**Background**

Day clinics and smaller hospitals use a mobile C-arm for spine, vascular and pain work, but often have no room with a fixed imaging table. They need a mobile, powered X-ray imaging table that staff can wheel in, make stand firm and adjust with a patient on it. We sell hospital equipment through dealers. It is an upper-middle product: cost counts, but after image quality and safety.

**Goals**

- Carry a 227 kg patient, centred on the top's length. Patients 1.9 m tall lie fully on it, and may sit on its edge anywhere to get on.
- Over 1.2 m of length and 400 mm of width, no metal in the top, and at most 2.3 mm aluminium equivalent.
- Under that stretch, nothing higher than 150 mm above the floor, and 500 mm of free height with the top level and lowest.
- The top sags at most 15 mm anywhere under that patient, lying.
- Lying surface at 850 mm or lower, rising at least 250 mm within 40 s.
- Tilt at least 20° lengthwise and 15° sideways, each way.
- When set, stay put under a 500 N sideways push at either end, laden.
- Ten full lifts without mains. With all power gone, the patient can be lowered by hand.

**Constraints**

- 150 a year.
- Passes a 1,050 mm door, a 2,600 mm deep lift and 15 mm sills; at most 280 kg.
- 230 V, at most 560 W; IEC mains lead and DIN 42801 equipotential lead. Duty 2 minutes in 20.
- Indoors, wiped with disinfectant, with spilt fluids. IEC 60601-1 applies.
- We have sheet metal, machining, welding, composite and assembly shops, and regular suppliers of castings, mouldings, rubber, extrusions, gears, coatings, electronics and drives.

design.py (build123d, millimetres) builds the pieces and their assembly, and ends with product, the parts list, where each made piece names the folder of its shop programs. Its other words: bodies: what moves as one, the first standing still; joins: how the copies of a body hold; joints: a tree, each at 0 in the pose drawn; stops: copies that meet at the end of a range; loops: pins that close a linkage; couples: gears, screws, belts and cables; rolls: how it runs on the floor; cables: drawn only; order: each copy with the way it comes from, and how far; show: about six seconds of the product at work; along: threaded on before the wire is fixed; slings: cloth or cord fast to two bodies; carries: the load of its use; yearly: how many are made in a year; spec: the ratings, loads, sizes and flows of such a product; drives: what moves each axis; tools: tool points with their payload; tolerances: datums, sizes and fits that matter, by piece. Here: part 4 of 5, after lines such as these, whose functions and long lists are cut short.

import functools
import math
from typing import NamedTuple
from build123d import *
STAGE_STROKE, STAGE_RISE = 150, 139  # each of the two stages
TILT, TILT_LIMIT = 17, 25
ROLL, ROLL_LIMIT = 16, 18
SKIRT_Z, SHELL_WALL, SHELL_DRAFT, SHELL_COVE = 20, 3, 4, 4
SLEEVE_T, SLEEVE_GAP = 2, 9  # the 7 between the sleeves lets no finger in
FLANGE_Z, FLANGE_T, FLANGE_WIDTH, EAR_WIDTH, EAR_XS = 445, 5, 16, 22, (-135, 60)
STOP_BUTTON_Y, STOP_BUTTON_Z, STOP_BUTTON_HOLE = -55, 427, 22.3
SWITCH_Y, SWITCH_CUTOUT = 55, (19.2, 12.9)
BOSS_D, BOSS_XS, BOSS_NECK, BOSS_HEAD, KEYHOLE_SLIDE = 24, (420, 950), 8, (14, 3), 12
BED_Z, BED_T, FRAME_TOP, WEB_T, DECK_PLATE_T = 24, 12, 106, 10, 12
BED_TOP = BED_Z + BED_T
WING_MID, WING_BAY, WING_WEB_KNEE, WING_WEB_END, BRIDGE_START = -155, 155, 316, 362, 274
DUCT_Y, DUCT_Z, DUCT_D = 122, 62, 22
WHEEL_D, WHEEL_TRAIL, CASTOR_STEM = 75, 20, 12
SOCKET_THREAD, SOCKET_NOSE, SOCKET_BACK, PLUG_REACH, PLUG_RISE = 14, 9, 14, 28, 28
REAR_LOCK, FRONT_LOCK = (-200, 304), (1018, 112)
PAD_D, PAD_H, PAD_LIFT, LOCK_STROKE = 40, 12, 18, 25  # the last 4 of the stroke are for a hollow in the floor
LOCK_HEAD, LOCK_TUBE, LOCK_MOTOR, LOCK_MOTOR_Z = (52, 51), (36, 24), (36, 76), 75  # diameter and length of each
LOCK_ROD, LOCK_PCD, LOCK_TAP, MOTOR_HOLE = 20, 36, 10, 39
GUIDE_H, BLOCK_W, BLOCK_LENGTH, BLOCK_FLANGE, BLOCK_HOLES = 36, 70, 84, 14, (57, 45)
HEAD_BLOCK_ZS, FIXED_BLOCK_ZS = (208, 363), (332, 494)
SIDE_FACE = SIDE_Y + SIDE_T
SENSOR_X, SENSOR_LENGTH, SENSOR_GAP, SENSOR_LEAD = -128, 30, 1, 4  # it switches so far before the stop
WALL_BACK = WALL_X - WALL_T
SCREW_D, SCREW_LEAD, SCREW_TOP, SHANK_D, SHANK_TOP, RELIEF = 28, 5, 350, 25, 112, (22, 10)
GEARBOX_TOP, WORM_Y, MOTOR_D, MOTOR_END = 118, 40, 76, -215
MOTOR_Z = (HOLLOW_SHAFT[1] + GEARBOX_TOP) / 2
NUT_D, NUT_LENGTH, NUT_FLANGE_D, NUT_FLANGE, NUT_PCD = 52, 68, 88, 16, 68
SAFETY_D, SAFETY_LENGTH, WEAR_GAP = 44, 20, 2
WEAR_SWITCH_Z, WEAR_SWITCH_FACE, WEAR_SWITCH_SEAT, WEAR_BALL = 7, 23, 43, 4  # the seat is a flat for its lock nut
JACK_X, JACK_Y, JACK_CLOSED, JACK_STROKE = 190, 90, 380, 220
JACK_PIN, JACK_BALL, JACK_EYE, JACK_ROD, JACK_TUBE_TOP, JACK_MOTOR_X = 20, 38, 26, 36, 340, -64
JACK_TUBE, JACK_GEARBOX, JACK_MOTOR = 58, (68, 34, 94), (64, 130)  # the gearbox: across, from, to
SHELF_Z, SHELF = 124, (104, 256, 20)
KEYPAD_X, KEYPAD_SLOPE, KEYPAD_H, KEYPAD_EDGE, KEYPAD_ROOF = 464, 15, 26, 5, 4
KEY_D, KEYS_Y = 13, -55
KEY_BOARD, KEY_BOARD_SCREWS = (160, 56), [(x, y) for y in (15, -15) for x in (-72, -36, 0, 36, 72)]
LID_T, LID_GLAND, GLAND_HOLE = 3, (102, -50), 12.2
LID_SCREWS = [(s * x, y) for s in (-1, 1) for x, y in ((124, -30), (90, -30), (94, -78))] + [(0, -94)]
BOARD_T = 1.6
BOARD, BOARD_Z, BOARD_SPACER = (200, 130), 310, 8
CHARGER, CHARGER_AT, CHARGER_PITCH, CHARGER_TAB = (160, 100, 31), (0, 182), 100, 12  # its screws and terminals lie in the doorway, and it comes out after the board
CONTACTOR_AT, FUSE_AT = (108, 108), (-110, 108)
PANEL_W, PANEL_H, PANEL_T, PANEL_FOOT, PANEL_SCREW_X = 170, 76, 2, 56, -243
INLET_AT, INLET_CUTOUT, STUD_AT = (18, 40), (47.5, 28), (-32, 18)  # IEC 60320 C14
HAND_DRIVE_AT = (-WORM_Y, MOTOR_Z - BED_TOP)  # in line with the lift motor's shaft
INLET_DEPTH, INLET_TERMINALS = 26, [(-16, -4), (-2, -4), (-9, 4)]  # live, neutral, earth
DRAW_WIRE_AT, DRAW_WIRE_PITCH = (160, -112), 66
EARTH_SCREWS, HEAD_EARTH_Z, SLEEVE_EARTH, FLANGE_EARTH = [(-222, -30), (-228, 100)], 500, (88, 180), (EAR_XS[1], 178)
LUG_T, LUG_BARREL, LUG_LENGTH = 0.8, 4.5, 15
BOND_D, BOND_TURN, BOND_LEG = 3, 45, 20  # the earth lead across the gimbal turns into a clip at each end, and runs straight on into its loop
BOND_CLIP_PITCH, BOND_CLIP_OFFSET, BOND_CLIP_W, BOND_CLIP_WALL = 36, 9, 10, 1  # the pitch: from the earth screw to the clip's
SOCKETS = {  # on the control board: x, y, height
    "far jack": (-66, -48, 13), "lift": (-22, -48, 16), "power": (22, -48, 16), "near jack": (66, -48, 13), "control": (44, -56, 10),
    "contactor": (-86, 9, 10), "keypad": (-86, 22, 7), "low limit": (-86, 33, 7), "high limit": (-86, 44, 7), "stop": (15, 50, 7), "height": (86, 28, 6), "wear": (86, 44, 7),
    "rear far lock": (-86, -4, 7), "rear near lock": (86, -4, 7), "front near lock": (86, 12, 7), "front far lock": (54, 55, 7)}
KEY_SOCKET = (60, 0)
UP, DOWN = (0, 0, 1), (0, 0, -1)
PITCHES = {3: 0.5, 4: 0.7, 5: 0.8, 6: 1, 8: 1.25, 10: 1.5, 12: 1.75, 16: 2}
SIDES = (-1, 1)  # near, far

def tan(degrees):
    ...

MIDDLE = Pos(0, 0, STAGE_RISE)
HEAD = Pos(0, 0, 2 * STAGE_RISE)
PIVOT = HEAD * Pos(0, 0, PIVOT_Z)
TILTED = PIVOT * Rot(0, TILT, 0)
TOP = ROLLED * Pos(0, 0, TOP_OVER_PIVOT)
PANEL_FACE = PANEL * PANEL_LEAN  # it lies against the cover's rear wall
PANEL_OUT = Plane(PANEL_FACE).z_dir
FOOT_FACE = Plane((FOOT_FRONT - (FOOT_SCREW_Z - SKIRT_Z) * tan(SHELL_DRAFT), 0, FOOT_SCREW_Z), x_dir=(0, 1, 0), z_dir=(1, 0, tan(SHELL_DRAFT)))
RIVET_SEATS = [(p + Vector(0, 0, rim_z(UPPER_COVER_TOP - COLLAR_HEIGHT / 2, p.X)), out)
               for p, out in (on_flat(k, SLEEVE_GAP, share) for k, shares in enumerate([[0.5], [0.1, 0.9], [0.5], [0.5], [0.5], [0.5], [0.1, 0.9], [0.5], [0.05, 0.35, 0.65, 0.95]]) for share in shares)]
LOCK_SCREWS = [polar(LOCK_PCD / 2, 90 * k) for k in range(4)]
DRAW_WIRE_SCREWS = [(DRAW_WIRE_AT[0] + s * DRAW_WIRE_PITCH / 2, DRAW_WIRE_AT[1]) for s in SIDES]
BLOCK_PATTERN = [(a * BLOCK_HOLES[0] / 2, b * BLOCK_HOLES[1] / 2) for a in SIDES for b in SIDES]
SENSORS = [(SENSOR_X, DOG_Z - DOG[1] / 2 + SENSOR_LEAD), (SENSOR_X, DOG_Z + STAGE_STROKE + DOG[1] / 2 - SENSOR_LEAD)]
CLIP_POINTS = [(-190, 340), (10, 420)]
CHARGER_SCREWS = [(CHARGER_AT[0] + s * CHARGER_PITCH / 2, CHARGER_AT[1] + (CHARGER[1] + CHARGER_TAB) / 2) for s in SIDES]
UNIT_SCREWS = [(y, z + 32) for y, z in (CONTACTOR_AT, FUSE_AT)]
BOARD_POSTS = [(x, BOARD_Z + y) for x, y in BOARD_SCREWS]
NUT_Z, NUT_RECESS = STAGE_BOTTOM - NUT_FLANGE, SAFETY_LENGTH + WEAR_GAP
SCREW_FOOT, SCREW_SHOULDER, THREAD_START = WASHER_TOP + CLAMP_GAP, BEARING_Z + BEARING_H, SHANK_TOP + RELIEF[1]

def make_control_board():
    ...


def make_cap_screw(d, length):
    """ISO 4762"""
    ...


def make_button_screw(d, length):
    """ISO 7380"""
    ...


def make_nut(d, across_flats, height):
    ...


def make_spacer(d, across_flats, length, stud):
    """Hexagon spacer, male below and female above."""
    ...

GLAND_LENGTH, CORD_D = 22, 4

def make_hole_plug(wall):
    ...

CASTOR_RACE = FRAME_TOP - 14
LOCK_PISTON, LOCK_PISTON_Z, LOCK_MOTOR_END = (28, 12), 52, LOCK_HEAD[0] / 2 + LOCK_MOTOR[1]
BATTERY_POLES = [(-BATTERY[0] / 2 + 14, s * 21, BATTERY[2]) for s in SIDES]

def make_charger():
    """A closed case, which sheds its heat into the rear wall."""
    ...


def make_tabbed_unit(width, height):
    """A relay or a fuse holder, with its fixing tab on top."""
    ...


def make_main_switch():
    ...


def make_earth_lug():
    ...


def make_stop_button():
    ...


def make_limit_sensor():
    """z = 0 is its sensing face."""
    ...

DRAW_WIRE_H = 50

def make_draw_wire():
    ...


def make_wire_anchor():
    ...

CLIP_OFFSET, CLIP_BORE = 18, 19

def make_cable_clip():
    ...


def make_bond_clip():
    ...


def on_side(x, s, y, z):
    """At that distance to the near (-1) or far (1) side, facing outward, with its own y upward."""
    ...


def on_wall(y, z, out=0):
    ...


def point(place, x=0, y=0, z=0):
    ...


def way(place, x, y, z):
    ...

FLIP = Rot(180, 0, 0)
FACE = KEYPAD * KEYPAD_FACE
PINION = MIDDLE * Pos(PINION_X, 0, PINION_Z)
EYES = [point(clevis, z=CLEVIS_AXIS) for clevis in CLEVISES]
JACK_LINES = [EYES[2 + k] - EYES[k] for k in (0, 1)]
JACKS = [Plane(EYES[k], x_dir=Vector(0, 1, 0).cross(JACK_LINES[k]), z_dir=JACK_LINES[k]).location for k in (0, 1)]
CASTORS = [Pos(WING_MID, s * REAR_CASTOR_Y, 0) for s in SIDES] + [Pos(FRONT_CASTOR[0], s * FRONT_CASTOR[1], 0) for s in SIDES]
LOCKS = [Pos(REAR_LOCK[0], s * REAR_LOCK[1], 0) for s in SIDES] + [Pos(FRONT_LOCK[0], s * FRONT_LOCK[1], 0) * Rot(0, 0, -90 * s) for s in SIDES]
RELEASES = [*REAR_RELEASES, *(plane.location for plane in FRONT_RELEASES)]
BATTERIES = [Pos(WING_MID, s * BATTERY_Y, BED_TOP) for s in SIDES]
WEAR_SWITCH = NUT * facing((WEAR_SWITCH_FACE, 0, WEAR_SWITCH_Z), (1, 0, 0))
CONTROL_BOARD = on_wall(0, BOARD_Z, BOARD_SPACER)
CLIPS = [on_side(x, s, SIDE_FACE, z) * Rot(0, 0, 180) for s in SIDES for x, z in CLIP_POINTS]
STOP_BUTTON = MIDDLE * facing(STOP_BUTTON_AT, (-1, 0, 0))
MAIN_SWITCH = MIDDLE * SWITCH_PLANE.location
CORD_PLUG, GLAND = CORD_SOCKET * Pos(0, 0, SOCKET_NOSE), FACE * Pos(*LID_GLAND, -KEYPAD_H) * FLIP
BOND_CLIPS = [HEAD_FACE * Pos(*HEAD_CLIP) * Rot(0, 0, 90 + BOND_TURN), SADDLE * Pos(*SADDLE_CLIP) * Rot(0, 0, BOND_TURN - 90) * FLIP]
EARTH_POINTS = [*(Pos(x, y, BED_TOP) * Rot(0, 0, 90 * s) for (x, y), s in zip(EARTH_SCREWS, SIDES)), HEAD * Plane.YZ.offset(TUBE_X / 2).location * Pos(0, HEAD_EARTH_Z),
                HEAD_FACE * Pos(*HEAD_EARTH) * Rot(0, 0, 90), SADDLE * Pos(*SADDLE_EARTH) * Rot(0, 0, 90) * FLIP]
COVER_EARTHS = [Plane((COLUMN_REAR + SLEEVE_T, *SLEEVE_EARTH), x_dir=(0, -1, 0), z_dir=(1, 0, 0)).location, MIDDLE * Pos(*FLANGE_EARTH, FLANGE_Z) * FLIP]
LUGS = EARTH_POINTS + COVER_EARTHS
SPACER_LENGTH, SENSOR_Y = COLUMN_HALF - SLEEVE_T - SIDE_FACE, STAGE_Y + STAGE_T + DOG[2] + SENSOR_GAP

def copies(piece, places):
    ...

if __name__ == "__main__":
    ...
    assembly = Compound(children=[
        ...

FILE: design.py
        PANEL_FACE * Pos(*HAND_DRIVE_AT) * make_hole_plug(PANEL_T),  # Panel plug-1
        PANEL_FACE * Pos(*STUD_AT, -PANEL_T) * FLIP * make_nut(6, 10, 5.2),  # Stud nut-1
        *copies(make_earth_lug(), LUGS),  # Earth lug
        *copies(make_button_screw(5, 12), [place * Pos(0, 0, -sheet) * FLIP for place, sheet in zip(COVER_EARTHS, (SLEEVE_T, FLANGE_T))]),  # Cover earth screw
        *copies(make_nut(5, 8, 4.7), [place * Pos(0, 0, LUG_T) for place in COVER_EARTHS]),  # Cover earth nut
        *copies(make_cap_screw(5, 10), [place * Pos(0, 0, LUG_T) for place in EARTH_POINTS]),  # Earth screw
        on_wall(*CHARGER_AT) * make_charger(),  # Charger-1
        on_wall(*CONTACTOR_AT) * make_tabbed_unit(34, 32),  # Contactor-1
        on_wall(*FUSE_AT) * make_tabbed_unit(34, 26),  # Fuse holder-1
        *copies(make_cap_screw(4, 10), [on_wall(y, z, 2) for y, z in CHARGER_SCREWS + UNIT_SCREWS]),  # Unit screw
        *copies(make_spacer(3, 5.5, BOARD_SPACER, 6), [on_wall(y, z) for y, z in BOARD_POSTS]),  # Board spacer
        CONTROL_BOARD * make_control_board(),  # Control board-1
        *copies(make_button_screw(3, 6), [on_wall(y, z, BOARD_SPACER + BOARD_T) for y, z in BOARD_POSTS]),  # Board screw
        *copies(make_limit_sensor(), [on_side(x, 1, SENSOR_Y, z) for x, z in SENSORS]),  # Limit sensor
        *copies(make_nut(8, 13, 4), [on_side(x, 1, SIDE_FACE, z) for x, z in SENSORS] + [WEAR_SWITCH * Pos(0, 0, WEAR_SWITCH_SEAT - WEAR_SWITCH_FACE)]),  # Sensor nut
        Pos(*DRAW_WIRE_AT, BED_TOP) * make_draw_wire(),  # Height sensor-1
        *copies(make_cap_screw(5, 12), [Pos(x, y, BED_TOP + 3) for x, y in DRAW_WIRE_SCREWS]),  # Height sensor screw
        HEAD * Pos(*DRAW_WIRE_AT, SHELF_Z) * make_wire_anchor(),  # Wire anchor-1
        *copies(make_cable_clip(), CLIPS),  # Cable clip
        *copies(make_button_screw(5, 12), [clip * Pos(0, 0, 2) for clip in CLIPS]),  # Clip screw
        *copies(make_bond_clip(), BOND_CLIPS),  # Bond clip
        *copies(make_button_screw(5, 10), [clip * Pos(0, 0, 2) for clip in BOND_CLIPS]),  # Bond clip screw
        STOP_BUTTON * make_stop_button(),  # Stop button-1
        STOP_BUTTON * Pos(0, 0, -SLEEVE_T - 6) * make_nut(22, 27, 6),  # Stop button nut-1
        MAIN_SWITCH * make_main_switch(),  # Main switch-1
    ])


# ======== Product
def some(name, first, last=None):
    """Copies 1 to first, or first to last."""
    return [f"{name}-{k}" for k in (range(first, last + 1) if last else range(1, first + 1))]


def made(name, material, finish, **more):
    return {name: {"folder": name.lower().replace(" ", "_"), "material": material, "finish": finish, **more}}


def unit(name, grams, finish, material="steel", **more):
    return {"bought": name, "grams": grams, "finish": finish, "material": material, **more}


def thread(male, d, pitch, start, end):
    return {"male": male, "d": d, "pitch": pitch, "from": list(start), "to": list(end)}


def put(names, direction=UP, travel=60, **more):
    return {"put": [names] if isinstance(names, str) else names, "from": list(direction), "travel": travel, **more}


def from_sides(name, count, travel=60, first=1):
    """Two steps: the first half from the near side, the second from the far side."""
    return [put(some(name, first + k * count // 2, first + (k + 1) * count // 2 - 1), (0, s, 0), travel) for k, s in enumerate(SIDES)]


def group(name, *steps):
    return {"group": name, "steps": list(steps)}


def first(name):
    return {"put": [name]}


CREAM, BLACK, FRAME_GREY = "#efe8d0 paint", "#141416 paint", "dark grey paint"
S355, ALUMINIUM, ALLOY_STEEL, BRONZE, LAMINATE = "structural steel S355", "aluminium 6061-T6", "alloy steel 42CrMo4", "phosphor bronze", "phenolic laminate"
MADE = [
    *[(n, S355, FRAME_GREY) for n in ("Bed plate", "Side web", "Cross web", "Beam gusset", "Beam", "Foot plate", "Cover tab", "Wing web", "Castor bridge",
                                      "Head tube", "Block pad", "Head plate", "Jack arm", "Jack shelf")],
    *[(n, S355, "zinc steel") for n in ("Near side plate", "Far side plate", "Nut plate", "Stop dog", "Bearing housing", "Bearing spacer", "Pillow block", "Clevis", "Insert bar")],
    *[(n, "steel DC01", "zinc steel") for n in ("Battery strap", "Service panel", "Socket bracket")],
    *[(n, "stainless steel 304", "stainless steel") for n in ("Web shim", "Wall shim", "Nut plate shim")],
    *[(n, ALUMINIUM, "aluminium") for n in ("Rear wall", "Stage plate", "Saddle", "Long spacer", "Short spacer")],
    *[(n, ALLOY_STEEL, "blackened steel") for n in ("Rack", "Pinion", "Pinion axle", "Gimbal block", "Tilt pin", "Roll pin", "Jack pin")],
    *[(n, LAMINATE, BLACK) for n in ("Keel", "Root skin", "Lower skin", "Upper skin", "Belly web", "Root bar", "Tip bar", "Side rail", "Corner loop", "Bow")],
    *[(n, "aluminium 5052-H32", CREAM) for n in ("Lower column cover", "Upper column cover", "Cover flange", "Lower door", "Upper door", "Keypad lid")],
    *[(n, "ABS V0", "#efe8d0 plastic") for n in ("Near base cover", "Far base cover", "Beam cover", "Cover boss")],
    *[(n, "FR4", "green") for n in ("Control board", "Key board")],
    *[(n, "foam", "#d9c98a plastic") for n in ("Core", "Belly core")],  # rigid PMI foam of 52 kg/m3, which carries the skins' shear
    *[(n, "foam", "dark grey rubber") for n in ("Lower door gasket", "Upper door gasket", "Lid gasket")],
    ("Bush", "sintered bronze", "bronze"), ("Clamp strip", "aluminium 5052-H32", BLACK),
    ("Keypad shell", "PA12", CREAM), ("Keypad face", "acrylic", "#1d1d22 plastic"), ("Key mat", "silicone", "#8d8a7c rubber")]
STANDARD = {  # the screws of frame, column, drive and gimbal, the set screws and the castors' stems go in with threadlocker
    "ISO4762 M4x8": ["Bracket screw"], "ISO4762 M4x10": ["Unit screw"], "ISO4762 M5x10": ["Earth screw"], "ISO4762 M5x12": ["Height sensor screw"],
    "ISO4762 M6x20": ["Upper cover screw", "Lock screw"], "ISO4762 M6x22": ["Rail screw"], "ISO4762 M6x25": ["Head block screw"], "ISO4762 M8x20": ["Gearbox screw", "Fixed block screw"],
    "ISO4762 M8x30": ["Wall screw", "Rack screw", "Dog screw"], "ISO4762 M10x20": ["Clevis screw"], "ISO4762 M10x35": ["Pillow screw"],
    "ISO4762 M10x40": ["Nut plate screw"], "ISO4762 M10x45": ["Top bolt"], "ISO4762 M12x25": ["Column bolt"],
    "ISO7380 M3x5": ["Key board screw"], "ISO7380 M3x6": ["Board screw"], "ISO7380 M3x8": ["Lid screw"], "ISO7380 M4x6": ["Door screw"], "ISO7380 M4x8": ["Base cover screw", "Beam cover screw"],
    "ISO7380 M5x10": ["Lower cover screw", "Strap screw", "Bond clip screw"], "ISO7380 M5x12": ["Panel screw", "Clip screw", "Cover earth screw"], "ISO7380 M5x16": ["Strip screw"], "ISO7380 M8x12": ["End screw"],
    "ISO4026 M5x10": ["Keypad clamp screw"], "ISO4026 M6x20": ["Safety nut screw"], "ISO4026 M8x12": ["Tilt pin screw"],
    "ISO2338 8x20": ["Rack dowel", "Pillow dowel"], "ISO2338 10x40": ["Nut plate dowel"], "ISO2338 16x32": ["Stop pin"], "CLINCH M4": ["Clinch nut"], "SWITCH rocker": ["Main switch"],
    "INSERT M3x4": ["Small insert"], "INSERT M5x8": ["Large insert"], "ISO4032 M5": ["Cover earth nut"], "ISO4032 M6": ["Stud nut"], "ISO4035 M8x1": ["Sensor nut"], "GLAND M12": ["Cord gland"]}
CASTOR = "twin-wheel swivel castor 75 mm, 200 kg, ball bearings, M12 stem"
GEARMOTOR = "geared DC motor 24 V 16 A 300 W, worm 25:1, 58 rpm, 34 N m, hollow shaft 25, with a 5 mm hexagon for winding by hand"
JACK = "linear actuator 24 V 190 W, 16 kN push and pull, 32 kN static, 220 mm stroke, 4 mm/s, self-locking, with safety nut, end switches, potentiometer, spherical eyes and a 5 mm hexagon for winding by hand, 6 turns a mm"
LOCK = "linear actuator 24 V 40 W, 2.5 kN push, 6 kN static, 25 mm stroke, 5 mm/s, self-locking, with end switches, load contact and a 5 mm hexagon for winding by hand"
SENSOR_THREAD = [thread(True, 8, 1, (0, 0, 0), (0, 0, SENSOR_LENGTH))]
THRUST_BEARING = "tapered roller bearing 30203"
PIECES = {
    **{name: piece for entry in MADE for name, piece in made(*entry).items()},
    **made("Lift screw", "steel C45", "steel", threads=[thread(True, SCREW_D, SCREW_LEAD, (0, 0, SCREW_TOP), (0, 0, THREAD_START))]),
    **made("Lift nut", BRONZE, "bronze", threads=[thread(False, SCREW_D, SCREW_LEAD, (0, 0, NUT_LENGTH), (0, 0, NUT_RECESS))]),
    **made("Safety nut", BRONZE, "bronze", threads=[thread(False, SCREW_D, SCREW_LEAD, (0, 0, SAFETY_LENGTH), (0, 0, 0))]),
    **{name: {"bought": size} for size, names in STANDARD.items() for name in names},
    "Castor head": unit(CASTOR, 180, "zinc steel", threads=[thread(True, CASTOR_STEM, PITCHES[CASTOR_STEM], (0, 0, FRAME_TOP + DECK_PLATE_T), (0, 0, FRAME_TOP))]),
    "Castor fork": unit(CASTOR, 260, "dark grey plastic"), "Castor wheels": unit(CASTOR, 240, "dark grey rubber", "PA6"),
    "Lock actuator": unit(LOCK, 950, "grey plastic", "aluminium", threads=[thread(False, 6, 1, (x, y, FRAME_TOP), (x, y, FRAME_TOP - LOCK_TAP)) for x, y in LOCK_SCREWS]),
    "Lock plunger": unit(LOCK, 150, "steel", threads=[thread(False, 8, 1.25, (0, 0, PAD_H), (0, 0, PAD_H + 18))]),
    "Lock pad": unit("rubber-faced foot 40 x 12, M8 stud, 6 kN", 55, "black rubber", threads=[thread(True, 8, 1.25, (0, 0, PAD_H + 14), (0, 0, PAD_H))]),
    **{name: unit(f"nylon hole plug 16 mm, {wall} mm wall", 0.8, "#efe8d0 plastic", "PA6") for name, wall in (("Release plug", SHELL_WALL), ("Panel plug", PANEL_T))},
    "Flange screw": unit("shoulder screw ISO 7379 8 x 10, M6", 12, "blackened steel", threads=[thread(True, 6, 1, (0, 0, 0), (0, 0, -11))]),
    "Grease nipple": unit("grease nipple DIN 71412 A, M6", 3, "zinc steel", threads=[thread(True, 6, 1, (0, 0, 0), (0, 0, -5.5))]),
    "Bearing cup": unit(THRUST_BEARING, 30, "steel"), "Bearing cone": unit(THRUST_BEARING, 50, "steel"),
    "Gearmotor": unit(GEARMOTOR, 5200, "#30343a paint", "aluminium"), "Gearmotor output": unit(GEARMOTOR, 650, "steel"),
    "Key": unit("parallel key DIN 6885 A 8 x 7 x 40", 17, "steel"), "Circlip": unit("circlip DIN 471 30 x 1.5", 3, "blackened steel", "spring steel", flexible=True),
    "End washer": unit("extra large washer ISO 7094 for M8", 13, "zinc steel"), "Jack pin clip": unit("circlip DIN 471 20 x 1.2", 1.3, "blackened steel", "spring steel", flexible=True),
    "Guide rail": unit("linear guide rail HGR25 x 400", 1280, "steel"),
    "Guide block": unit("linear guide ball carriage HGW25CC, with long-life lubricator", 590, "steel", threads=[thread(False, 8, 1.25, (x, y, GUIDE_H), (x, y, GUIDE_H - BLOCK_FLANGE)) for x, y in BLOCK_PATTERN]),
    "Jack": unit(JACK, 5200, "#b9bcc0 paint", "aluminium"), "Jack rod": unit(JACK, 1300, "chrome"), "Jack ball": unit(JACK, 130, "steel"),
    **{name: unit(f"pultruded carbon-epoxy strip 20 x 2, 135 GPa, {lengths}", grams, "#141416 plastic", "carbon fibre")
       for name, lengths, grams in (("Upper cap", "four upper lengths of 1820", 450), ("Lower cap", "four lower lengths of 1820 and one of 468", 480))},
    "Frame dowel": unit("glass-fibre dowel 8 x 50", 5, "#d8d2b0 plastic", "glass-fibre"),
    "Cover spacer": unit("hexagon spacer M5 x 40, male-female", 14, "zinc steel", threads=[thread(True, 5, 0.8, (0, 0, 0), (0, 0, -8)), thread(False, 5, 0.8, (0, 0, SPACER_LENGTH), (0, 0, SPACER_LENGTH - 10))]),
    "Board spacer": unit("hexagon spacer M3 x 8, male-female", 2, "brass", "brass", threads=[thread(True, 3, 0.5, (0, 0, 0), (0, 0, -6)), thread(False, 3, 0.5, (0, 0, BOARD_SPACER), (0, 0, BOARD_SPACER - 6))]),
    "Push rivet": unit("nylon push rivet 5 mm", 0.3, "#18161a plastic", "PA6"),
    "Bellows": unit("folded bellows of PU-coated fabric, 7 folds, 30 to 640 mm, with two zips, collar and flange", 670, "#18161a rubber", "fabric"),
    **{f"{end} seam seal": unit(f"self-adhesive closed-cell foam tape 3 x 2.4, {end.lower()} length", 0.3, "dark grey rubber", "foam") for end in ("Rear", "Front")},
    "Sleeve seal": unit("self-adhesive closed-cell foam tape 9 x 6", 4, "dark grey rubber", "foam"),
    "Inlet boot": unit("insulating boot for a C14 inlet", 9, "black rubber", "rubber"),
    "Gland nut": unit("lock nut M12 x 1.5", 2, "black plastic", "PA6", threads=[thread(False, 12, 1.5, (0, 0, 0), (0, 0, 5))]),
    "Cord socket": unit("push-pull panel socket, 5 poles, keyed, M14 x 1", 8, "black plastic", "PA6", threads=[thread(True, SOCKET_THREAD, 1, (0, 0, SOCKET_NOSE), (0, 0, 0))]),
    "Socket nut": unit("lock nut M14 x 1", 3, "nickel", "brass", threads=[thread(False, SOCKET_THREAD, 1, (0, 0, 0), (0, 0, 4))]),
    "Cord plug": unit("push-pull elbow plug, 5 poles, keyed, with cable collet", 12, "black plastic", "PA6"),
    "Battery": unit("sealed lead-acid battery 12 V 7 Ah", 2200, "#26282b plastic", "ABS"),
    "Battery cushion": unit("self-adhesive foam strip 19 x 3", 1, "dark grey rubber", "foam"),
    "Charger": unit("closed medical power supply, 230 V in, 27.6 V 18 A out, 500 W, with 2 A battery charger and deep-discharge cut-off", 950, "aluminium", "aluminium"),
    "Contactor": unit("power relay, 24 V coil with diode, 70 A", 60, "black plastic", "PA6"), "Fuse holder": unit("two-way blade fuse holder with 30 A and 5 A fuses", 40, "black plastic", "PA6"),
    "Mains inlet": unit("IEC 60320 C14 snap-in inlet with two-pole switch and fuses, 250 V 4 A", 35, "black plastic", "PA6"),
    "Earth stud": unit("equipotential stud DIN 42801, M6", 12, "nickel", "brass", threads=[thread(True, 6, 1, (0, 0, 0), (0, 0, -14))]),
    "Earth lug": unit("ring terminal M5, 2.5 mm2", 1, "tin", "copper"),
    "Limit sensor": unit("inductive proximity sensor M8 x 1, 30 long, 2 mm range, 24 V, normally closed", 9, "nickel", "brass", threads=SENSOR_THREAD),
    "Wear sensor": unit("sealed precision ball-plunger switch M8 x 1, 30 long, 3 mm stroke, 24 V, closed when pressed", 10, "stainless steel", "stainless steel", threads=SENSOR_THREAD),
    "Height sensor": unit("draw-wire potentiometer 10 k, 500 mm", 110, "black plastic", "PC"),
    "Wire anchor": unit("draw-wire end stud M4", 2.5, "steel", threads=[thread(True, 4, 0.7, (0, 0, 6), (0, 0, 0))]),
    "Cable clip": unit("nylon P-clip 19 mm", 3, "white plastic", "PA6"), "Bond clip": unit("nylon P-clip 3 mm", 0.4, "white plastic", "PA6"),
    "Stop button": unit("emergency stop button 22 mm, latching, normally closed, 24 V 3 A", 45, "#c8201a plastic", "PA6", threads=[thread(True, 22, 1.5, (0, 0, 0), (0, 0, -16))]),
    "Stop button nut": unit("lock nut M22 x 1.5", 4, "black plastic", "PA6", threads=[thread(False, 22, 1.5, (0, 0, 0), (0, 0, 6))])}

SIDE_NAMES, CORNER_NAMES, SIDE_PLATES = ("near", "far"), ("rear near", "rear far", "front near", "front far"), ("Near side plate-1", "Far side plate-1")
SMALL_INSERTS, KEY_SCREW_COPIES, LID_SCREW_COPIES = some("Small insert", len(KEY_BOARD_SCREWS + LID_SCREWS)), some("Key board screw", len(KEY_BOARD_SCREWS)), some("Lid screw", len(LID_SCREWS))
KEYPAD_COPIES = ["Keypad shell-1", "Keypad face-1", "Key mat-1", "Key board-1", "Keypad lid-1", "Lid gasket-1", "Cord gland-1", "Gland nut-1", *SMALL_INSERTS, *KEY_SCREW_COPIES, *LID_SCREW_COPIES,
                 *some("Large insert", 2), *some("Keypad clamp screw", 2)]


def clevis_set(k):
    return [f"Clevis-{k}", *some("Clevis screw", 2 * k - 1, 2 * k), f"Jack ball-{k}", f"Jack pin-{k}", f"Jack pin clip-{k}"]


def pillow_set(k):
    return [f"Pillow block-{k}", f"Bush-{k}", *some("Pillow screw", 2 * k - 1, 2 * k), *some("Pillow dowel", 2 * k - 1, 2 * k)]

BODIES = {
    "base": ["Bed plate-1"],
    "screw": ["Lift screw-1", "Key-1", "End washer-1", "End screw-1", "Gearmotor output-1", "Bearing cone-1", "Bearing spacer-1"],
    "middle": [*some("Stage plate", 2), *some("Guide rail", 4), *some("Rail screw", 28), *some("Stop dog", 2), *some("Dog screw", 4), "Nut plate-1", *some("Nut plate screw", 4),
               *some("Nut plate dowel", 4), *some("Nut plate shim", 2), "Lift nut-1", *some("Flange screw", 4), "Grease nipple-1", "Safety nut-1", "Safety nut screw-1", "Wear sensor-1", "Sensor nut-3",
               "Pinion axle-1", "Circlip-1", "Long spacer-1", "Short spacer-1",
               "Upper column cover-1", "Cover flange-1", *some("Upper cover screw", 4), "Bellows-1", *some("Push rivet", len(RIVET_SEATS)), "Stop button-1", "Stop button nut-1",
               "Main switch-1", "Upper door-1", "Upper door gasket-1", *some("Door screw", 5, 8), *some("Clinch nut", 5, 8), "Earth lug-7", "Cover earth screw-2", "Cover earth nut-2"],
    "pinion": ["Pinion-1", "Bush-5"],
    "head": ["Head tube-1", *some("Block pad", 2), "Head plate-1", *some("Jack arm", 2), "Jack shelf-1", *some("Guide block", 4), *some("Head block screw", 16), "Rack-1", *some("Rack screw", 2), *some("Rack dowel", 2),
             *pillow_set(1), *pillow_set(2), *clevis_set(1), *clevis_set(2), *some("Earth lug", 3, 4), *some("Earth screw", 3, 4), "Bond clip-1", "Bond clip screw-1", "Wire anchor-1"],
    "gimbal": ["Gimbal block-1", "Tilt pin-1", "Tilt pin screw-1", *some("Roll pin", 2)],
    "top": ["Saddle-1", *pillow_set(3), *pillow_set(4), *clevis_set(3), *clevis_set(4), *some("Top bolt", 8), "Keel-1", "Root skin-1", "Lower skin-1",
            "Belly core-1", *some("Belly web", 2), *some("Upper cap", 2), *some("Lower cap", 2), *some("Insert bar", 2), "Core-1", "Root bar-1", "Tip bar-1",
            *some("Side rail", 2), *some("Corner loop", 2), "Upper skin-1", "Bow-1", *some("Frame dowel", 6), *some("Clamp strip", 2), *some("Strip screw", 12), *KEYPAD_COPIES,
            "Earth lug-5", "Earth screw-5", "Bond clip-2", "Bond clip screw-2"],
    **{f"{side} jack": [f"Jack-{k}"] for k, side in enumerate(SIDE_NAMES, 1)},
    **{f"{side} rod": [f"Jack rod-{k}"] for k, side in enumerate(SIDE_NAMES, 1)},
    **{f"{corner} pad": [f"Lock plunger-{k}", f"Lock pad-{k}"] for k, corner in enumerate(CORNER_NAMES, 1)},
    **{f"{corner} fork": [f"Castor fork-{k}"] for k, corner in enumerate(CORNER_NAMES, 1)},
    **{f"{corner} wheels": [f"Castor wheels-{k}"] for k, corner in enumerate(CORNER_NAMES, 1)}}

JOINS = [
    *[[a, b, "weld"] for a, b in [  # MAG fillet welds; the cover's flange by TIG
        *((f"Side web-{k}", other) for k in (1, 2) for other in ("Bed plate-1", "Cross web-1", f"Beam gusset-{k}")), ("Cross web-1", "Bed plate-1"), ("Beam-1", "Cross web-1"), ("Beam-1", "Bed plate-1"),
        *((f"Beam gusset-{k}", other) for k in (1, 2) for other in ("Beam-1", "Bed plate-1")), ("Foot plate-1", "Beam-1"), ("Cover tab-1", "Foot plate-1"),
        *((f"Wing web-{k}", other) for k in (1, 2, 3, 4) for other in ("Bed plate-1", f"Side web-{(k + 1) // 2}", f"Castor bridge-{(k + 1) // 2}")),
        *((part, "Head tube-1") for part in ("Head plate-1", *some("Block pad", 2))),
        *((f"Jack arm-{k}", other) for k in (1, 2) for other in ("Head tube-1", "Jack shelf-1")), ("Cover flange-1", "Upper column cover-1")]],
    *[[a, b, "glue"] for a, b in [
        *(("Upper skin-1", part) for part in ("Core-1", "Root bar-1", "Tip bar-1", *some("Upper cap", 2), *some("Corner loop", 2))),
        *(("Root skin-1", part) for part in ("Core-1", "Root bar-1", "Keel-1", *some("Insert bar", 2), *some("Corner loop", 2))),
        *(("Lower skin-1", part) for part in ("Keel-1", "Belly core-1", "Tip bar-1", *some("Lower cap", 2))),
        ("Belly core-1", "Core-1"), ("Belly core-1", "Keel-1"), ("Tip bar-1", "Core-1"), *((f"Side rail-{k}", part) for k in (1, 2) for part in ("Core-1", f"Upper cap-{k}", f"Lower cap-{k}")),
        *((f"Belly web-{k}", part) for k in (1, 2) for part in ("Keel-1", "Root skin-1", "Belly core-1", f"Side rail-{k}", f"Lower cap-{k}")), *((cap, "Keel-1") for cap in some("Lower cap", 2)),
        ("Bow-1", "Tip bar-1"), *(("Bow-1", rail) for rail in some("Side rail", 2)),
        ("Rear seam seal-1", "Far base cover-1"), ("Front seam seal-1", "Far base cover-1"), ("Sleeve seal-1", "Lower column cover-1"),
        ("Lower door gasket-1", "Lower door-1"), ("Upper door gasket-1", "Upper door-1"), ("Lid gasket-1", "Keypad lid-1"),
        *((f"Frame dowel-{3 * k + n}", part) for k in (0, 1) for n, part in ((1, f"Side rail-{k + 1}"), (1, f"Corner loop-{k + 1}"), (2, f"Side rail-{k + 1}"), (2, "Bow-1"), (3, f"Side rail-{k + 1}"), (3, "Bow-1"))),
        *((boss, "Beam cover-1") for boss in some("Cover boss", 2)), ("Keypad face-1", "Keypad shell-1"), *zip(some("Battery cushion", 6), some("Battery strap", 2) + some("Wing web", 4))]],
    *[[a, b, "press"] for a, b in [  # the m6 pins and dowels with retaining compound; the inserts are melted in, the nuts clinched
        *((f"Clinch nut-{k + 1}", ("Lower column cover-1", "Upper column cover-1", "Service panel-1")[k // 4]) for k in range(12)),
        *((f"Bush-{k}", f"Pillow block-{k}") for k in (1, 2, 3, 4)), ("Bush-5", "Pinion-1"), *((pin, "Gimbal block-1") for pin in some("Roll pin", 2)),
        ("Bearing cup-1", "Bearing housing-1"), ("Key-1", "Lift screw-1"), *((f"Stop pin-{k + 1}", SIDE_PLATES[k // 2]) for k in range(4)),
        *((f"Rack dowel-{k}", f"Rack-{(k + 1) // 2}") for k in (1, 2, 3, 4)), *((dowel, "Nut plate-1") for dowel in some("Nut plate dowel", 4)),
        *((f"Pillow dowel-{k + 1}", f"Pillow block-{k // 2 + 1}") for k in range(8)),
        ("Inlet boot-1", "Mains inlet-1"), *((insert, "Keypad shell-1") for insert in some("Large insert", 2) + SMALL_INSERTS)]],
    *[[a, b, "snap"] for a, b in [
        *((rivet, "Upper column cover-1") for rivet in some("Push rivet", len(RIVET_SEATS))), ("Mains inlet-1", "Service panel-1"), ("Panel plug-1", "Service panel-1"), ("Cord plug-1", "Cord socket-1"),
        *zip(some("Release plug", 4), ("Near base cover-1", "Far base cover-1", "Beam cover-1", "Beam cover-1")), ("Main switch-1", "Upper column cover-1"),
        ("Circlip-1", "Pinion axle-1"), *((f"Jack pin clip-{k}", f"Jack pin-{k}") for k in (1, 2, 3, 4))]]]


def joint(name, kind, on, moves, at, axis, limits=None, **more):
    return {"name": name, "type": kind, "on": on, "moves": moves, "at": list(at), "axis": list(axis), **({"range": limits} if limits else {}), **more}


STAGE_RANGE = [-STAGE_RISE, STAGE_STROKE - STAGE_RISE]
# The ranges are those of each axis alone. Low down the controller keeps the top 120 off floor and base:
# 18 degrees down at the lowest, and with full side tilt 16 down and 18 up; the whole 25 down from 250 mm of lift on
JOINTS = [
    joint("lift", "slide", "base", "middle", (0, 0, FIXED_BLOCK_ZS[1]), UP, STAGE_RANGE),
    joint("upper lift", "slide", "middle", "head", point(HEAD, z=HEAD_BLOCK_ZS[0]), UP, STAGE_RANGE),
    joint("tilt", "hinge", "head", "gimbal", PIVOT.position, (0, 1, 0), [-TILT_LIMIT - TILT, TILT_LIMIT - TILT]),
    joint("side tilt", "hinge", "gimbal", "top", PIVOT.position, way(TILTED, 1, 0, 0), [-ROLL_LIMIT - ROLL, ROLL_LIMIT - ROLL]),
    joint("lift screw", "hinge", "base", "screw", (0, 0, MOTOR_Z), UP),
    joint("pinion", "hinge", "middle", "pinion", PINION.position, (0, 1, 0)),
    *[joint(f"{side} eye", "ball", "head", f"{side} jack", EYES[k], JACK_LINES[k].normalized()) for k, side in enumerate(SIDE_NAMES)],
    *[joint(f"{side} stroke", "slide", f"{side} jack", f"{side} rod", EYES[k], JACK_LINES[k].normalized(),
            [JACK_CLOSED - JACK_LINES[k].length, JACK_CLOSED + JACK_STROKE - JACK_LINES[k].length]) for k, side in enumerate(SIDE_NAMES)],
    *[joint(f"{corner} lock", "slide", "base", f"{corner} pad", point(LOCKS[k], z=LOCK_PISTON_Z), UP, [PAD_LIFT - LOCK_STROKE, PAD_LIFT]) for k, corner in enumerate(CORNER_NAMES)],
    *[joint(f"{corner} swivel", "hinge", "base", f"{corner} fork", point(CASTORS[k], z=CASTOR_RACE), UP) for k, corner in enumerate(CORNER_NAMES)],
    *[joint(f"{corner} wheel", "hinge", f"{corner} fork", f"{corner} wheels", point(CASTORS[k], -WHEEL_TRAIL, 0, WHEEL_D / 2), (0, 1, 0)) for k, corner in enumerate(CORNER_NAMES)]]

TOP_UP, TOP_X, TOP_Y, FACE_UP = way(TOP, 0, 0, 1), way(TOP, 1, 0, 0), way(TOP, 0, 1, 0), way(FACE, 0, 0, 1)
REAR, FRONT = (-1, 0, 0), (1, 0, 0)
ORDER = [
    first("Bed plate-1"), put("Cross web-1", UP, 80), put("Beam-1", UP, 90), put(some("Beam gusset", 2), UP, 90), put(some("Side web", 2), UP, 130), put(some("Wing web", 4), UP, 130),
    put(some("Castor bridge", 2)), put("Foot plate-1"), put("Cover tab-1", FRONT, 20),
    *[put([f"Lock actuator-{k}", f"Lock plunger-{k}"], side, 110) for k, side in enumerate((DOWN, DOWN, (0, -1, 0), (0, 1, 0)), 1)], put(some("Lock screw", 16)), put(some("Lock pad", 4), DOWN, 30),
    *[put([f"Castor head-{k}", f"Castor fork-{k}", f"Castor wheels-{k}"], DOWN, 110) for k in (1, 2, 3, 4)],
    group("socket", first("Socket bracket-1"), put("Cord socket-1", REAR, 45), put("Socket nut-1", FRONT, 20)), put("@socket"), put(some("Bracket screw", 2)),
    put("Height sensor-1", UP, 140), put(some("Height sensor screw", 2), UP, 140),
    group("column",  # built lying on the bench; racks and screw hold its stages before it is hoisted
          first("Head tube-1"), put("Head plate-1"), *from_sides("Block pad", 2), put(some("Jack arm", 2), FRONT, 40), put("Jack shelf-1", DOWN, 40),
          *from_sides("Guide block", 4), *from_sides("Head block screw", 16),
          group("head rack", first("Rack-1"), put(some("Rack dowel", 2), FRONT, 30)), put("@head rack", REAR), put(some("Rack screw", 2), REAR),
          *[step for k, s in enumerate(SIDES) for step in (
              group(f"{SIDE_NAMES[k]} stage", first(f"Stage plate-{k + 1}"), put(f"Guide rail-{k + 1}", (0, -s, 0)), put(some("Rail screw", 7 * k + 1, 7 * k + 7), (0, -s, 0)),
                    put(f"Guide rail-{k + 3}", (0, s, 0)), put(some("Rail screw", 7 * k + 15, 7 * k + 21), (0, s, 0)), put(f"Stop dog-{k + 1}", (0, s, 0)), put(some("Dog screw", 2 * k + 1, 2 * k + 2), (0, s, 0))),
              put(f"@{SIDE_NAMES[k]} stage", DOWN, 600))],
          group("nut", first("Nut plate-1"), put("Lift nut-1", DOWN, 80), put(some("Flange screw", 4), DOWN), put("Grease nipple-1", FRONT, 20),
                put("Safety nut-1", DOWN, 30), put("Safety nut screw-1", REAR, 30), put("Wear sensor-1", FRONT, 30), put("Sensor nut-3", FRONT, 30)),
          put("@nut", DOWN, 100), put(some("Nut plate shim", 2), DOWN, 30), *from_sides("Nut plate dowel", 4), *from_sides("Nut plate screw", 4),
          group("pinion", first("Pinion-1"), put("Bush-5", (0, 1, 0), 40)), put("@pinion", REAR, 90), put(["Long spacer-1", "Short spacer-1"], REAR, 80),
          put("Pinion axle-1", (0, 1, 0), 240), put("Circlip-1", (0, -1, 0), 20),
          *[step for k, s in enumerate(SIDES) for step in (
              group(f"{SIDE_NAMES[k]} side", first(SIDE_PLATES[k]), put(some("Guide block", 2 * k + 5, 2 * k + 6), (0, -s, 0)), put(some("Fixed block screw", 8 * k + 1, 8 * k + 8), (0, s, 0))),
              put(f"@{SIDE_NAMES[k]} side", UP, 660))],
          *from_sides("Stop pin", 4),
          group("wall", first("Rack-2"), put(some("Rack dowel", 3, 4), REAR, 30), put("Rear wall-1", REAR), put(some("Rack screw", 3, 4), FRONT)),
          put("@wall", REAR, 120), put(some("Wall shim", 2), REAR, 30), *from_sides("Wall screw", 6),
          group("screw", first("Lift screw-1"), put("Key-1", FRONT, 20)), put("@screw", DOWN, 330),  # run into both nuts by hand
          put(["Gearmotor-1", "Gearmotor output-1"], DOWN, 120), put("Bearing cone-1", DOWN, 30), put("Bearing spacer-1", DOWN, 20),  # all slide onto its foot, in plain view
          group("housing", first("Bearing housing-1"), put("Bearing cup-1", UP, 30)), put("@housing", DOWN, 30), put("End washer-1", DOWN, 15), put("End screw-1", DOWN, 20)),
    put("@column", UP, 140), put(some("Web shim", 2), REAR, 320), *from_sides("Column bolt", 8, 30), put(some("Gearbox screw", 4), UP, 140),
    group("panel", first("Service panel-1"), put(some("Clinch nut", 9, 12), -PANEL_OUT, 20), put(["Mains inlet-1", "Earth stud-1", "Panel plug-1"], PANEL_OUT, 40), put("Stud nut-1", -PANEL_OUT, 30),
          put("Inlet boot-1", -PANEL_OUT, 40)),
    put("@panel", REAR), put(some("Panel screw", 2), UP, 600), put(some("Earth lug", 2), UP, 600), put(some("Earth screw", 2), UP, 600),
    put("Charger-1", REAR), put(["Contactor-1", "Fuse holder-1"], REAR), put(some("Unit screw", 4), REAR),
    put(some("Board spacer", 6), REAR), put("Control board-1", REAR), put(some("Board screw", 6), REAR),
    put(some("Limit sensor", 2), (0, 1, 0)), put(some("Sensor nut", 2), (0, 1, 0)),
    *from_sides("Cable clip", 4), *from_sides("Clip screw", 4), *from_sides("Cover spacer", 4),
    put("Earth lug-3", FRONT), put("Earth screw-3", FRONT), put("Earth lug-4"), put("Earth screw-4"), put("Bond clip-1"), put("Bond clip screw-1"),
    put("Wire anchor-1", DOWN), put(some("Clevis", 2)), put(some("Clevis screw", 4), DOWN),
    *[step for k, s in enumerate(SIDES, 1) for step in (
        put([f"Jack-{k}", f"Jack rod-{k}", f"Jack ball-{k}", f"Jack ball-{k + 2}"], UP, 60), put(f"Jack pin-{k}", (0, s, 0), 90), put(f"Jack pin clip-{k}", (0, -s, 0), 10))],
    *[group(f"strap {k}", first(f"Battery strap-{k}"), put(f"Battery cushion-{k}", DOWN, 30)) for k in (1, 2)],
    put(some("Battery cushion", 3, 6)), put(some("Battery", 2), UP, 120), put("@strap 1"), put("@strap 2"), put(some("Strap screw", 4)),
    group("far cover", first("Far base cover-1"), put(["Rear seam seal-1", "Front seam seal-1"], (0, -1, 0), 10)),
    put("@far cover", (0, 1, 0), 480), put("Near base cover-1", (0, -1, 0), 480), put(some("Base cover screw", 4), PANEL_OUT, 20), put("Cord plug-1", FRONT, 30),
    group("beam cover", first("Beam cover-1"), put(some("Cover boss", 2), DOWN, 120)),
    {"put": ["@beam cover"], "path": [[KEYHOLE_SLIDE, 0, 0], [KEYHOLE_SLIDE, 0, 130]]}, put(some("Beam cover screw", 2), FOOT_FACE.z_dir, 20),
    *[put(f"Release plug-{k}", way(place, 0, 0, 1), 20) for k, place in enumerate(RELEASES, 1)],
    group("lower cover", first("Lower column cover-1"), put(some("Clinch nut", 4), FRONT, 20), put("Cover earth screw-1", REAR, 20), put("Earth lug-6", FRONT, 20), put("Cover earth nut-1", FRONT, 20),
          put("Sleeve seal-1", DOWN, 60)),
    put("@lower cover", UP, 850), *from_sides("Lower cover screw", 4, 30),
    group("lower door", first("Lower door-1"), put("Lower door gasket-1", FRONT, 20)), put("@lower door", REAR, 20), put(some("Door screw", 4), REAR, 20),
    group("upper cover", first("Upper column cover-1"), put("Cover flange-1", UP, 90), put(some("Clinch nut", 5, 8), FRONT, 20), put(["Stop button-1", "Main switch-1"], REAR), put("Stop button nut-1", FRONT, 40),
          put("Cover earth screw-2", UP, 20), put("Earth lug-7", DOWN, 20), put("Cover earth nut-2", DOWN, 20)),
    put("@upper cover", UP, 700), put(some("Upper cover screw", 4)),
    group("upper door", first("Upper door-1"), put("Upper door gasket-1", FRONT, 20)), put("@upper door", REAR, 20), put(some("Door screw", 5, 8), REAR, 20),
    *[step for k, s in enumerate(SIDES, 1) for step in (
        group(f"pillow {k}", first(f"Pillow block-{k}"), put(f"Bush-{k}", (0, -s, 0), 40), put(some("Pillow dowel", 2 * k - 1, 2 * k), DOWN, 20)), put(f"@pillow {k}"))], put(some("Pillow screw", 4)),
    group("saddle",
          first("Gimbal block-1"), put("Roll pin-1", -TOP_X, 40), put("Roll pin-2", TOP_X, 40),
          *[step for k, s in enumerate(SIDES, 3) for step in (
              group(f"pillow {k}", first(f"Pillow block-{k}"), put(f"Bush-{k}", TOP_X * -s, 40), put(some("Pillow dowel", 2 * k - 1, 2 * k), TOP_UP, 20)), put(f"@pillow {k}", TOP_X * s, 50))],
          put("Saddle-1", TOP_UP), put(some("Pillow screw", 5, 8), -TOP_UP)),
    put("@saddle", way(TILTED, 0, 0, 1), 120), put("Tilt pin-1", (0, 1, 0), 140), put("Tilt pin screw-1", way(TILTED, 0, 0, 1), 90),
    put(some("Clevis", 3, 4), TOP_X, 110), put(some("Clevis screw", 5, 8), TOP_UP),
    *[step for k, s in enumerate(SIDES, 3) for step in (put(f"Jack pin-{k}", TOP_Y * s, 90), put(f"Jack pin clip-{k}", TOP_Y * -s, 10))],
    *[put(name, -TOP_UP, 20) for name in ("Earth lug-5", "Earth screw-5", "Bond clip-2", "Bond clip screw-2")],  # the lead's other end is already on the head
    group("top",
          first("Root bar-1"), put("Core-1", TOP_X, 30), put("Tip bar-1", TOP_X, 90),
          *[step for k, s in enumerate(SIDES) for step in (
              group(f"{SIDE_NAMES[k]} edge", first(f"Side rail-{k + 1}"), put(f"Frame dowel-{3 * k + 1}", -TOP_X), put(f"Corner loop-{k + 1}", -TOP_X), put(f"Upper cap-{k + 1}", TOP_UP)),
              put(f"@{SIDE_NAMES[k]} edge", TOP_Y * s))],
          put(some("Insert bar", 2), -TOP_UP), put("Root skin-1", -TOP_UP), put("Upper skin-1", TOP_UP), put("Keel-1", -TOP_UP),
          put("Belly core-1", -TOP_UP), put(some("Belly web", 2), -TOP_UP, 80), put(some("Lower cap", 2), -TOP_UP, 80), put("Lower skin-1", -TOP_UP, 80),
          put(some("Frame dowel", 2, 3) + some("Frame dowel", 5, 6), TOP_X), put("Bow-1", TOP_X, 80)),
    put("@top", TOP_UP, 120),
    *[{"put": [f"Top bolt-{k}" for k in range(n, 9, 2)], "path": [list(TOP_UP * -75), list(TOP_UP * -75 + TOP_Y * s * 200)]} for n, s in enumerate(SIDES, 1)],
    {"put": ["Bellows-1"], "in_place": "opened"}, *[put(f"Push rivet-{k}", out, 20) for k, (_, out) in enumerate(RIVET_SEATS, 1)],  # it goes round the head unzipped
    put("Clamp strip-1", -TOP_Y, 230), put("Clamp strip-2", TOP_Y, 230), put(some("Strip screw", 12), -TOP_UP, 18),
    group("keypad",
          first("Keypad shell-1"), put(SMALL_INSERTS, -FACE_UP, 30), put(some("Large insert", 2), -TOP_UP, 20), put("Keypad face-1", FACE_UP, 20), put("Key mat-1", -FACE_UP, 40),
          put("Key board-1", -FACE_UP, 40), put(KEY_SCREW_COPIES, -FACE_UP, 30),
          group("lid", first("Keypad lid-1"), put("Lid gasket-1", FACE_UP, 20), put("Cord gland-1", -FACE_UP, 20), put("Gland nut-1", FACE_UP, 20)),
          put("@lid", -FACE_UP, 30), put(LID_SCREW_COPIES, -FACE_UP, 20)),
    put("@keypad", -TOP_Y), put(some("Keypad clamp screw", 2), -TOP_UP, 20)]


def on(body, place, *points):
    """Points of a moving body, given in its own frame."""
    return [(body, point(place, *p)) for p in points]


def lead(d, colour, *route, bend=3.2):
    """A cable along straight runs, bent at each corner to so many diameters. A bare point belongs to the base."""
    bodies, points = zip(*[(p[0], Vector(p[1])) if isinstance(tuple(p)[0], str) else ("base", Vector(p)) for p in route])
    runs = [(b - a).normalized() for a, b in zip(points, points[1:])]
    through = [[bodies[0], list(points[0]), list(runs[0])]]
    for body, corner, before, after in zip(bodies[1:], points[1:], runs, runs[1:]):
        reach = bend * d * tan(before.get_angle(after) / 2)
        through += [[body, list(corner - before * reach), list(before)], [body, list(corner + after * reach), list(after)]][reach < 0.5:]
    return {"d": d, "finish": f"{colour} rubber", "through": through + [[bodies[-1], list(points[-1]), list(runs[-1])]]}


def plug(name, lane, shift=0):
    """The last corner before a socket of the control board, in the lane at that x, and the socket's mouth."""
    x, y, height = SOCKETS[name]
    mouth = point(CONTROL_BOARD, x + shift, y, BOARD_T + height)
    return [(lane, mouth.Y, mouth.Z), tuple(mouth)]


def rise(name, lane, z, shift=0):
    """The same, from straight below."""
    corner, mouth = plug(name, lane, shift)
    return [(lane, corner[1], z), corner, mouth]


def lug(k, run):
    return [point(LUGS[k], x, 0, LUG_BARREL / 2 + 0.2) for x in (LUG_LENGTH, LUG_LENGTH + run)]


CLIP_Y, LOOP_XS, LOOP_Z = SIDE_FACE + CLIP_BORE / 2 + 1.5, (90, 165), 190


def hanging_loop(s, inset=0):
    """Round the column's corner, through the clips, and down into a loop that rolls with the middle stage."""
    y, (rear, front) = s * CLIP_Y, [(x, z - CLIP_OFFSET - inset) for x, z in CLIP_POINTS]
    return [(rear[0] - 26, y, rear[1]), (rear[0] + 24, y, rear[1]), (front[0] - 30, y, front[1]), (LOOP_XS[0] - inset, y, front[1]),
            *on("middle", MIDDLE, (LOOP_XS[0] - inset, y, LOOP_Z - inset), (LOOP_XS[1] + inset, y, LOOP_Z - inset))]


def bond_end(k, body, clip, out):
    """From its lug round a corner and through its clip, to where the loop begins; out: which way that is along the clip's x."""
    xs = (-BOND_CLIP_OFFSET / tan(BOND_TURN), BOND_CLIP_W / 2, BOND_CLIP_W / 2 + BOND_LEG)
    return [(body, lug(k, 0)[0]), *on(body, clip, *[(out * x, BOND_CLIP_OFFSET, BOND_D / 2 + BOND_CLIP_WALL) for x in xs])]


def gimbal_bond():
    """Extra-flexible 2.5 mm2, with 220 free between its clips. Both legs point aft to the far side, and the loop between them opens and closes under the saddle's window."""
    head, top = lead(BOND_D, EARTH, *bond_end(3, "head", BOND_CLIPS[0], 1)), lead(BOND_D, EARTH, *bond_end(4, "top", BOND_CLIPS[1], -1)[::-1])
    return {**head, "through": head["through"] + top["through"]}


def jack_cable(k, s):
    side = SIDE_NAMES[k]
    return lead(6, "grey", *plug(f"{side} jack", -253)[::-1], (-253, s * 126, 285), *hanging_loop(s), *on("head", HEAD, (LOOP_XS[1], s * CLIP_Y, 330), (LOOP_XS[1] - 10, s * 140, 437)),
                *on(f"{side} jack", JACKS[k], *[(JACK_MOTOR_X, s * 20, JACK_GEARBOX[2] + JACK_MOTOR[1] + z) for z in (43, 0)]))


def rear_lock_cable(k, s):
    """From the motor's end, along the battery and over the wing web."""
    end, y = point(LOCKS[k], LOCK_MOTOR_END, 0, LOCK_MOTOR_Z), s * (BRIDGE_START - 8)
    return lead(4, "grey", end, end + (14, 0, 0), (end.X + 14, y, end.Z), (-200, y, end.Z), (-220, y, 116), (-258, y, 116), (-258, s * 130, 116), *rise(f"rear {SIDE_NAMES[k]} lock", -248, 116))


def front_lock_cable(k, s):
    """From the motor's side, through the beam, and through the near duct of the rear wall."""
    x, y, z = FRONT_LOCK[0] - LOCK_MOTOR[0] / 2, 6 + 5 * k - DUCT_Y, DUCT_Z - 5 + 8 * k
    return lead(4, "grey", (x, s * 30, LOCK_MOTOR_Z), (x - 40, s * 30, LOCK_MOTOR_Z), (x - 140, s * 4, DUCT_Z), (66 - 5 * k, s * 4, DUCT_Z), (66 - 5 * k, y, z), (-252, y, z), (-252, y, 90),
                *rise(f"front {SIDE_NAMES[k]} lock", -253, 150))


def supply_terminal(y):
    """The last corner before a terminal on the supply's face, and the terminal."""
    return [(x, y, CHARGER_AT[1] + CHARGER[1] / 2 - 8) for x in (-253, CHARGER_FACE)]


def fuse_terminal(way, end, lane=-252):
    """way: -1 for the 30 A fuse, 1 for the 5 A one; end: -1 below, 1 above."""
    return [(x, FUSE_AT[0] + 8 * way, FUSE_AT[1] + 14 * end) for x in (lane, FUSE_FACE)]


def limit_cable(name, x, z):
    corner, mouth = plug(name, -248)
    return lead(3, "grey", (x, SENSOR_Y + SENSOR_LENGTH, z), (x, 174, z), (x - 30, 174, corner[2]), (-204, 174, corner[2]), (-248, 135, corner[2]), corner, mouth)


def coils(spine, radius, pitch):
    """The keypad's cord winds along the spine, its coils narrowing to nothing at both ends."""
    steps, through = 4 * round(spine.length / pitch), []
    for k in range(steps + 1):
        share, angle = k / steps, k * math.pi / 2
        centre, along = spine @ share, spine % share
        across = (Vector(1, 0, 0) - along * along.X).normalized()
        swell = min(1, k / 6, (steps - k) / 6)
        outward, round_ = across * math.cos(angle) + along.cross(across) * math.sin(angle), along.cross(across) * math.cos(angle) - across * math.sin(angle)
        body = ("top", "head", "middle", "base")[sum(share > limit for limit in (0.1, 0.3, 0.6))]  # it hangs free, and is fast only at its ends
        through.append([body, list(centre + outward * radius * swell), list((round_ * radius * swell + along * pitch / math.tau).normalized() if k % steps else along)])
    return through


def behind_panel(at, depth, across=0, up=0):
    """A terminal so deep behind the service panel, and the first corner of its lead."""
    return [point(PANEL_FACE, at[0] + across, at[1] + up, -depth - run) for run in (0, 16)]


def keypad_core(colour, shift):
    """From the end of the cord's sheath to its pin of the socket."""
    (x, y), pin_y = LID_GLAND, KEYS_Y + KEY_SOCKET[1] + shift
    return lead(1, colour, *on("top", FACE, (x, y + shift / 2, CORD_END_Z), (x, y + shift, -12), (80, pin_y, -12), (KEY_SOCKET[0] + 3, pin_y, -12)))


POLES = [[point(battery, x - 5, y, z + 3) for x, y, z in BATTERY_POLES] for battery in BATTERIES]  # minus, plus
POLE_Z = POLES[0][0].Z
FUSE_FACE, CONTACTOR_FACE, CHARGER_FACE, CHARGER_FOOT = WALL_BACK - 26, WALL_BACK - 32, WALL_BACK - CHARGER[2], CHARGER_AT[1] - CHARGER[1] / 2
CORD_SPINE = Spline(point(GLAND, z=GLAND_LENGTH), (470, -297, 672), (455, -270, 618), (419, -215, 495), (397, -160, 374), (357, -70, 218), (325, 20, 150), (305, 85, 154), (298, 122, 162),
                    point(CORD_PLUG, 0, PLUG_RISE, PLUG_REACH - SOCKET_THREAD / 2), tangents=(-FACE_UP, DOWN), tangent_scalars=(1, 1))
CORD_END_Z, EARTH = 10 - KEYPAD_H, "#6aa630"

# Rails
#   Mains, 230 V 2.5 A: inlet with its two-pole switch and fuses, under a boot, to the supply.
#   Earth: from the inlet to a screw on the bed plate; from the bed plate to supply, stud, head, saddle and both sleeves, whose doors are bonded by their screws.
#     The saddle's lead starts on the head plate, and crosses both gimbal axes in a service loop between two clips.
#   Battery, 24 V: two in series, through the 30 A fuse to the supply, which charges them with 2 A and cuts them off at 21 V.
#   Supply's output, 27.6 V 18 A from mains alone, or the batteries' 24 V: with either dead, the other still lifts, levels and unlocks.
#   Motor rail, 30 A at most: from that output through the contactor, in 4 mm2, to the board's power plug. One motion runs at a time: 16 A for the lift or both jacks, 7 A for the locks.
#   Control rail, 0.3 A: from that output through the 5 A fuse, a 1 A fuse on the board, the stop button and the main switch; it feeds the contactor's coil, the sensors and the 5 V regulator.
# Two channels
#   The keypad has 5 V, a serial link and an enable core in its five-core coiled cord, which a gland clamps in its lid and which plugs into a socket on the frame.
#   Each key has two switches. One goes to the encoder; the other only to gates, which raise enable while a motion key is held and latch it low after the stop key.
#   The contactor's coil hangs on two transistors in series: the processor's, and one that enable drives. Each bridge needs both too.
#   The limit sensors and the wear switch bar their direction of the lift in gates, without the processor.
#   The processor reads enable and these three only through 100 k, against 10 k to ground: a pin that it drives high raises none above 0.5 V. If the two switches of a key disagree, it stops.
#   A second processor reads the height sensor and the jacks' potentiometers for itself. With the top within 110 of floor or base it bars, in gates, both jacks and the lift's way down.
#     It also stops a drive whose reading does not follow.
# Locked or not
#   The lock key always locks, unless all four pads bear. Until they do and the castors are up, the sounder beeps at each key, and the processor only levels and lowers the top.
#   Three lamps on the keypad show locked, power, and battery charging or low.
# Drivers and inputs of the control board
#   Lift motor, 16 A: a bridge of 4 milliohms above (two transistors) and 2.2 below, behind a decoder that opens one diagonal at most; two 2.5 mm2 cores.
#   Jacks, 8 A each: the same with one transistor above; 2 x 1.5 mm2 and three cores for the potentiometer.
#     Each bridge has a shunt and an amplifier, 0.05 A a count. The lift trips at 19 A upward and 8 A downward, the jacks at 9.5 A.
#   Floor locks, 1.7 A each: a DRV8871 each, limited to 2.1 A, with two cores for the motor and two for the contact that closes when its pad bears. The worms and screws lock themselves, so no brake needs an output.
#   Limit sensors: an input and three cores each. Wear switch: an input and two cores. Height sensor: an analogue input, three cores. Each wiper is pulled to 0 V, so that a broken core reads out of range.
#     The height sensor's 5 V plug is a JST PH, and those of the 24 V sensors are JST XH, so neither goes into the other's socket.
# The cables run in braided sleeving, not drawn, where they pass the holes of the frame
CABLES = [
    *[lead(2.4, colour, *behind_panel(INLET_AT, INLET_DEPTH, across, up), (-228, -INLET_AT[0] - across, 100), (-228, -INLET_AT[0] - across, CHARGER_FOOT))
      for colour, (across, up) in zip(("brown", "blue"), INLET_TERMINALS)],
    lead(2.4, EARTH, *lug(0, 12), (-222, -57, 58), (-232, -30, 80), *behind_panel(INLET_AT, INLET_DEPTH, *INLET_TERMINALS[2])[::-1]),
    lead(2.5, EARTH, *lug(0, 14), (-222, -59, CHARGER_FOOT)),
    lead(2.5, EARTH, *lug(1, 10), (-246, 125, 52), (-256, 70, 52), *behind_panel(STUD_AT, 14)[::-1]),
    lead(2.5, EARTH, *lug(1, 13), (-252, 128, 60), (-252, 40, 150), (-252, 40, SLEEVE_EARTH[1]), *lug(5, 14)[::-1]),
    lead(3, EARTH, *lug(1, 17), (-228, 132, 290), *hanging_loop(1, -6), *on("middle", MIDDLE, (LOOP_XS[1] - 6, CLIP_Y, 400), (120, FLANGE_EARTH[1], 420)), *[("middle", p) for p in lug(6, 25)[::-1]]),
    lead(3, EARTH, *lug(1, 21), (-228, 136, 290), *hanging_loop(1, 6), *on("head", HEAD, (LOOP_XS[1] + 6, CLIP_Y, 330), (LOOP_XS[1] + 6, 140, 400), (100, 110, 470)), *[("head", p) for p in lug(2, 40)[::-1]]),
    gimbal_bond(),
    lead(4, "red", POLES[0][1], (-252, POLES[0][1].Y, POLE_Z), (-252, FUSE_AT[0] - 40, POLE_Z), *fuse_terminal(-1, 1)),
    lead(4, "red", *fuse_terminal(-1, -1, -258)[::-1], (-258, -76, 110), (-253, -76, 145), *supply_terminal(-76)),
    lead(4, "black", POLES[0][0], (-266, POLES[0][0].Y, POLE_Z), (-266, POLES[1][1].Y, POLE_Z), POLES[1][1]),
    lead(4, "black", POLES[1][0], (-260, POLES[1][0].Y, POLE_Z), (-260, 90, POLE_Z), (-253, 60, POLE_Z), *supply_terminal(60)),
    lead(4, "red", *supply_terminal(74)[::-1], (-253, 74, 150), (-256, 74, 96), (-256, CONTACTOR_AT[0], 96), (CONTACTOR_FACE, CONTACTOR_AT[0], 96)),
    lead(4, "red", (CONTACTOR_FACE, CONTACTOR_AT[0], 124), (-255, CONTACTOR_AT[0], 124), *rise("power", -253, 124, 3.6)),
    lead(4, "black", *supply_terminal(3.6 - SOCKETS["power"][0])[::-1], *plug("power", -253, -3.6)),
    lead(2.5, "red", *supply_terminal(-56)[::-1], (-253, -56, 94), *fuse_terminal(1, -1)),
    lead(2.5, "red", *fuse_terminal(1, 1, -244)[::-1], *rise("control", -244, FUSE_AT[1] + 14, -2)),
    lead(3, "grey", (CONTACTOR_FACE, 100, 110), (-252, 100, 110), (-252, 100, plug("contactor", -252)[0][2]), *plug("contactor", -252)),
    *[lead(3.5, colour, (MOTOR_END, -SOCKETS["lift"][0] - shift, MOTOR_Z), *rise("lift", -249, MOTOR_Z, shift)) for colour, shift in (("black", -3.6), ("red", 3.6))],
    *[cable(k, s) for cable in (jack_cable, rear_lock_cable, front_lock_cable) for k, s in enumerate(SIDES)],
    *[limit_cable(name, x, z) for name, (x, z) in zip(("low limit", "high limit"), SENSORS)],
    lead(3, "grey", *on("middle", WEAR_SWITCH, (0, 0, SENSOR_LENGTH), (0, 0, SENSOR_LENGTH + 19)), (72, 60, 150), (72, 60, 46), (72, 12 - DUCT_Y, 46), (20, 12 - DUCT_Y, DUCT_Z - 4),
         (-250, 12 - DUCT_Y, DUCT_Z - 4), (-250, -66, 90), (-250, -66, 200), *rise("wear", -258, 250)),
    lead(3, "grey", (DRAW_WIRE_AT[0] - 25, -DUCT_Y, DUCT_Z), (-160, -DUCT_Y, DUCT_Z), (-180, 6 - DUCT_Y, DUCT_Z), (-246, 6 - DUCT_Y, DUCT_Z), (-246, 6 - DUCT_Y, 95), *rise("height", -253, 124)),
    {**lead(0.5, "grey", (*DRAW_WIRE_AT, BED_TOP + DRAW_WIRE_H + 8), *on("head", HEAD, (*DRAW_WIRE_AT, SHELF_Z - 6))), "finish": "steel"},
    lead(2, "red", *on("middle", MIDDLE, (-251, STOP_BUTTON_Y - 2, STOP_BUTTON_Z - 9.8)), (-251, STOP_BUTTON_Y - 2, 298), *rise("stop", -251, 298, 1.25)),
    lead(2, "orange", *on("middle", MIDDLE, (-251, STOP_BUTTON_Y + 2, STOP_BUTTON_Z - 9.8), (-251, STOP_BUTTON_Y + 2, 402), (-251, SWITCH_Y - 3.5, 402)), *on("middle", MAIN_SWITCH, (3.5, 0, -28), (3.5, 0, -17))),
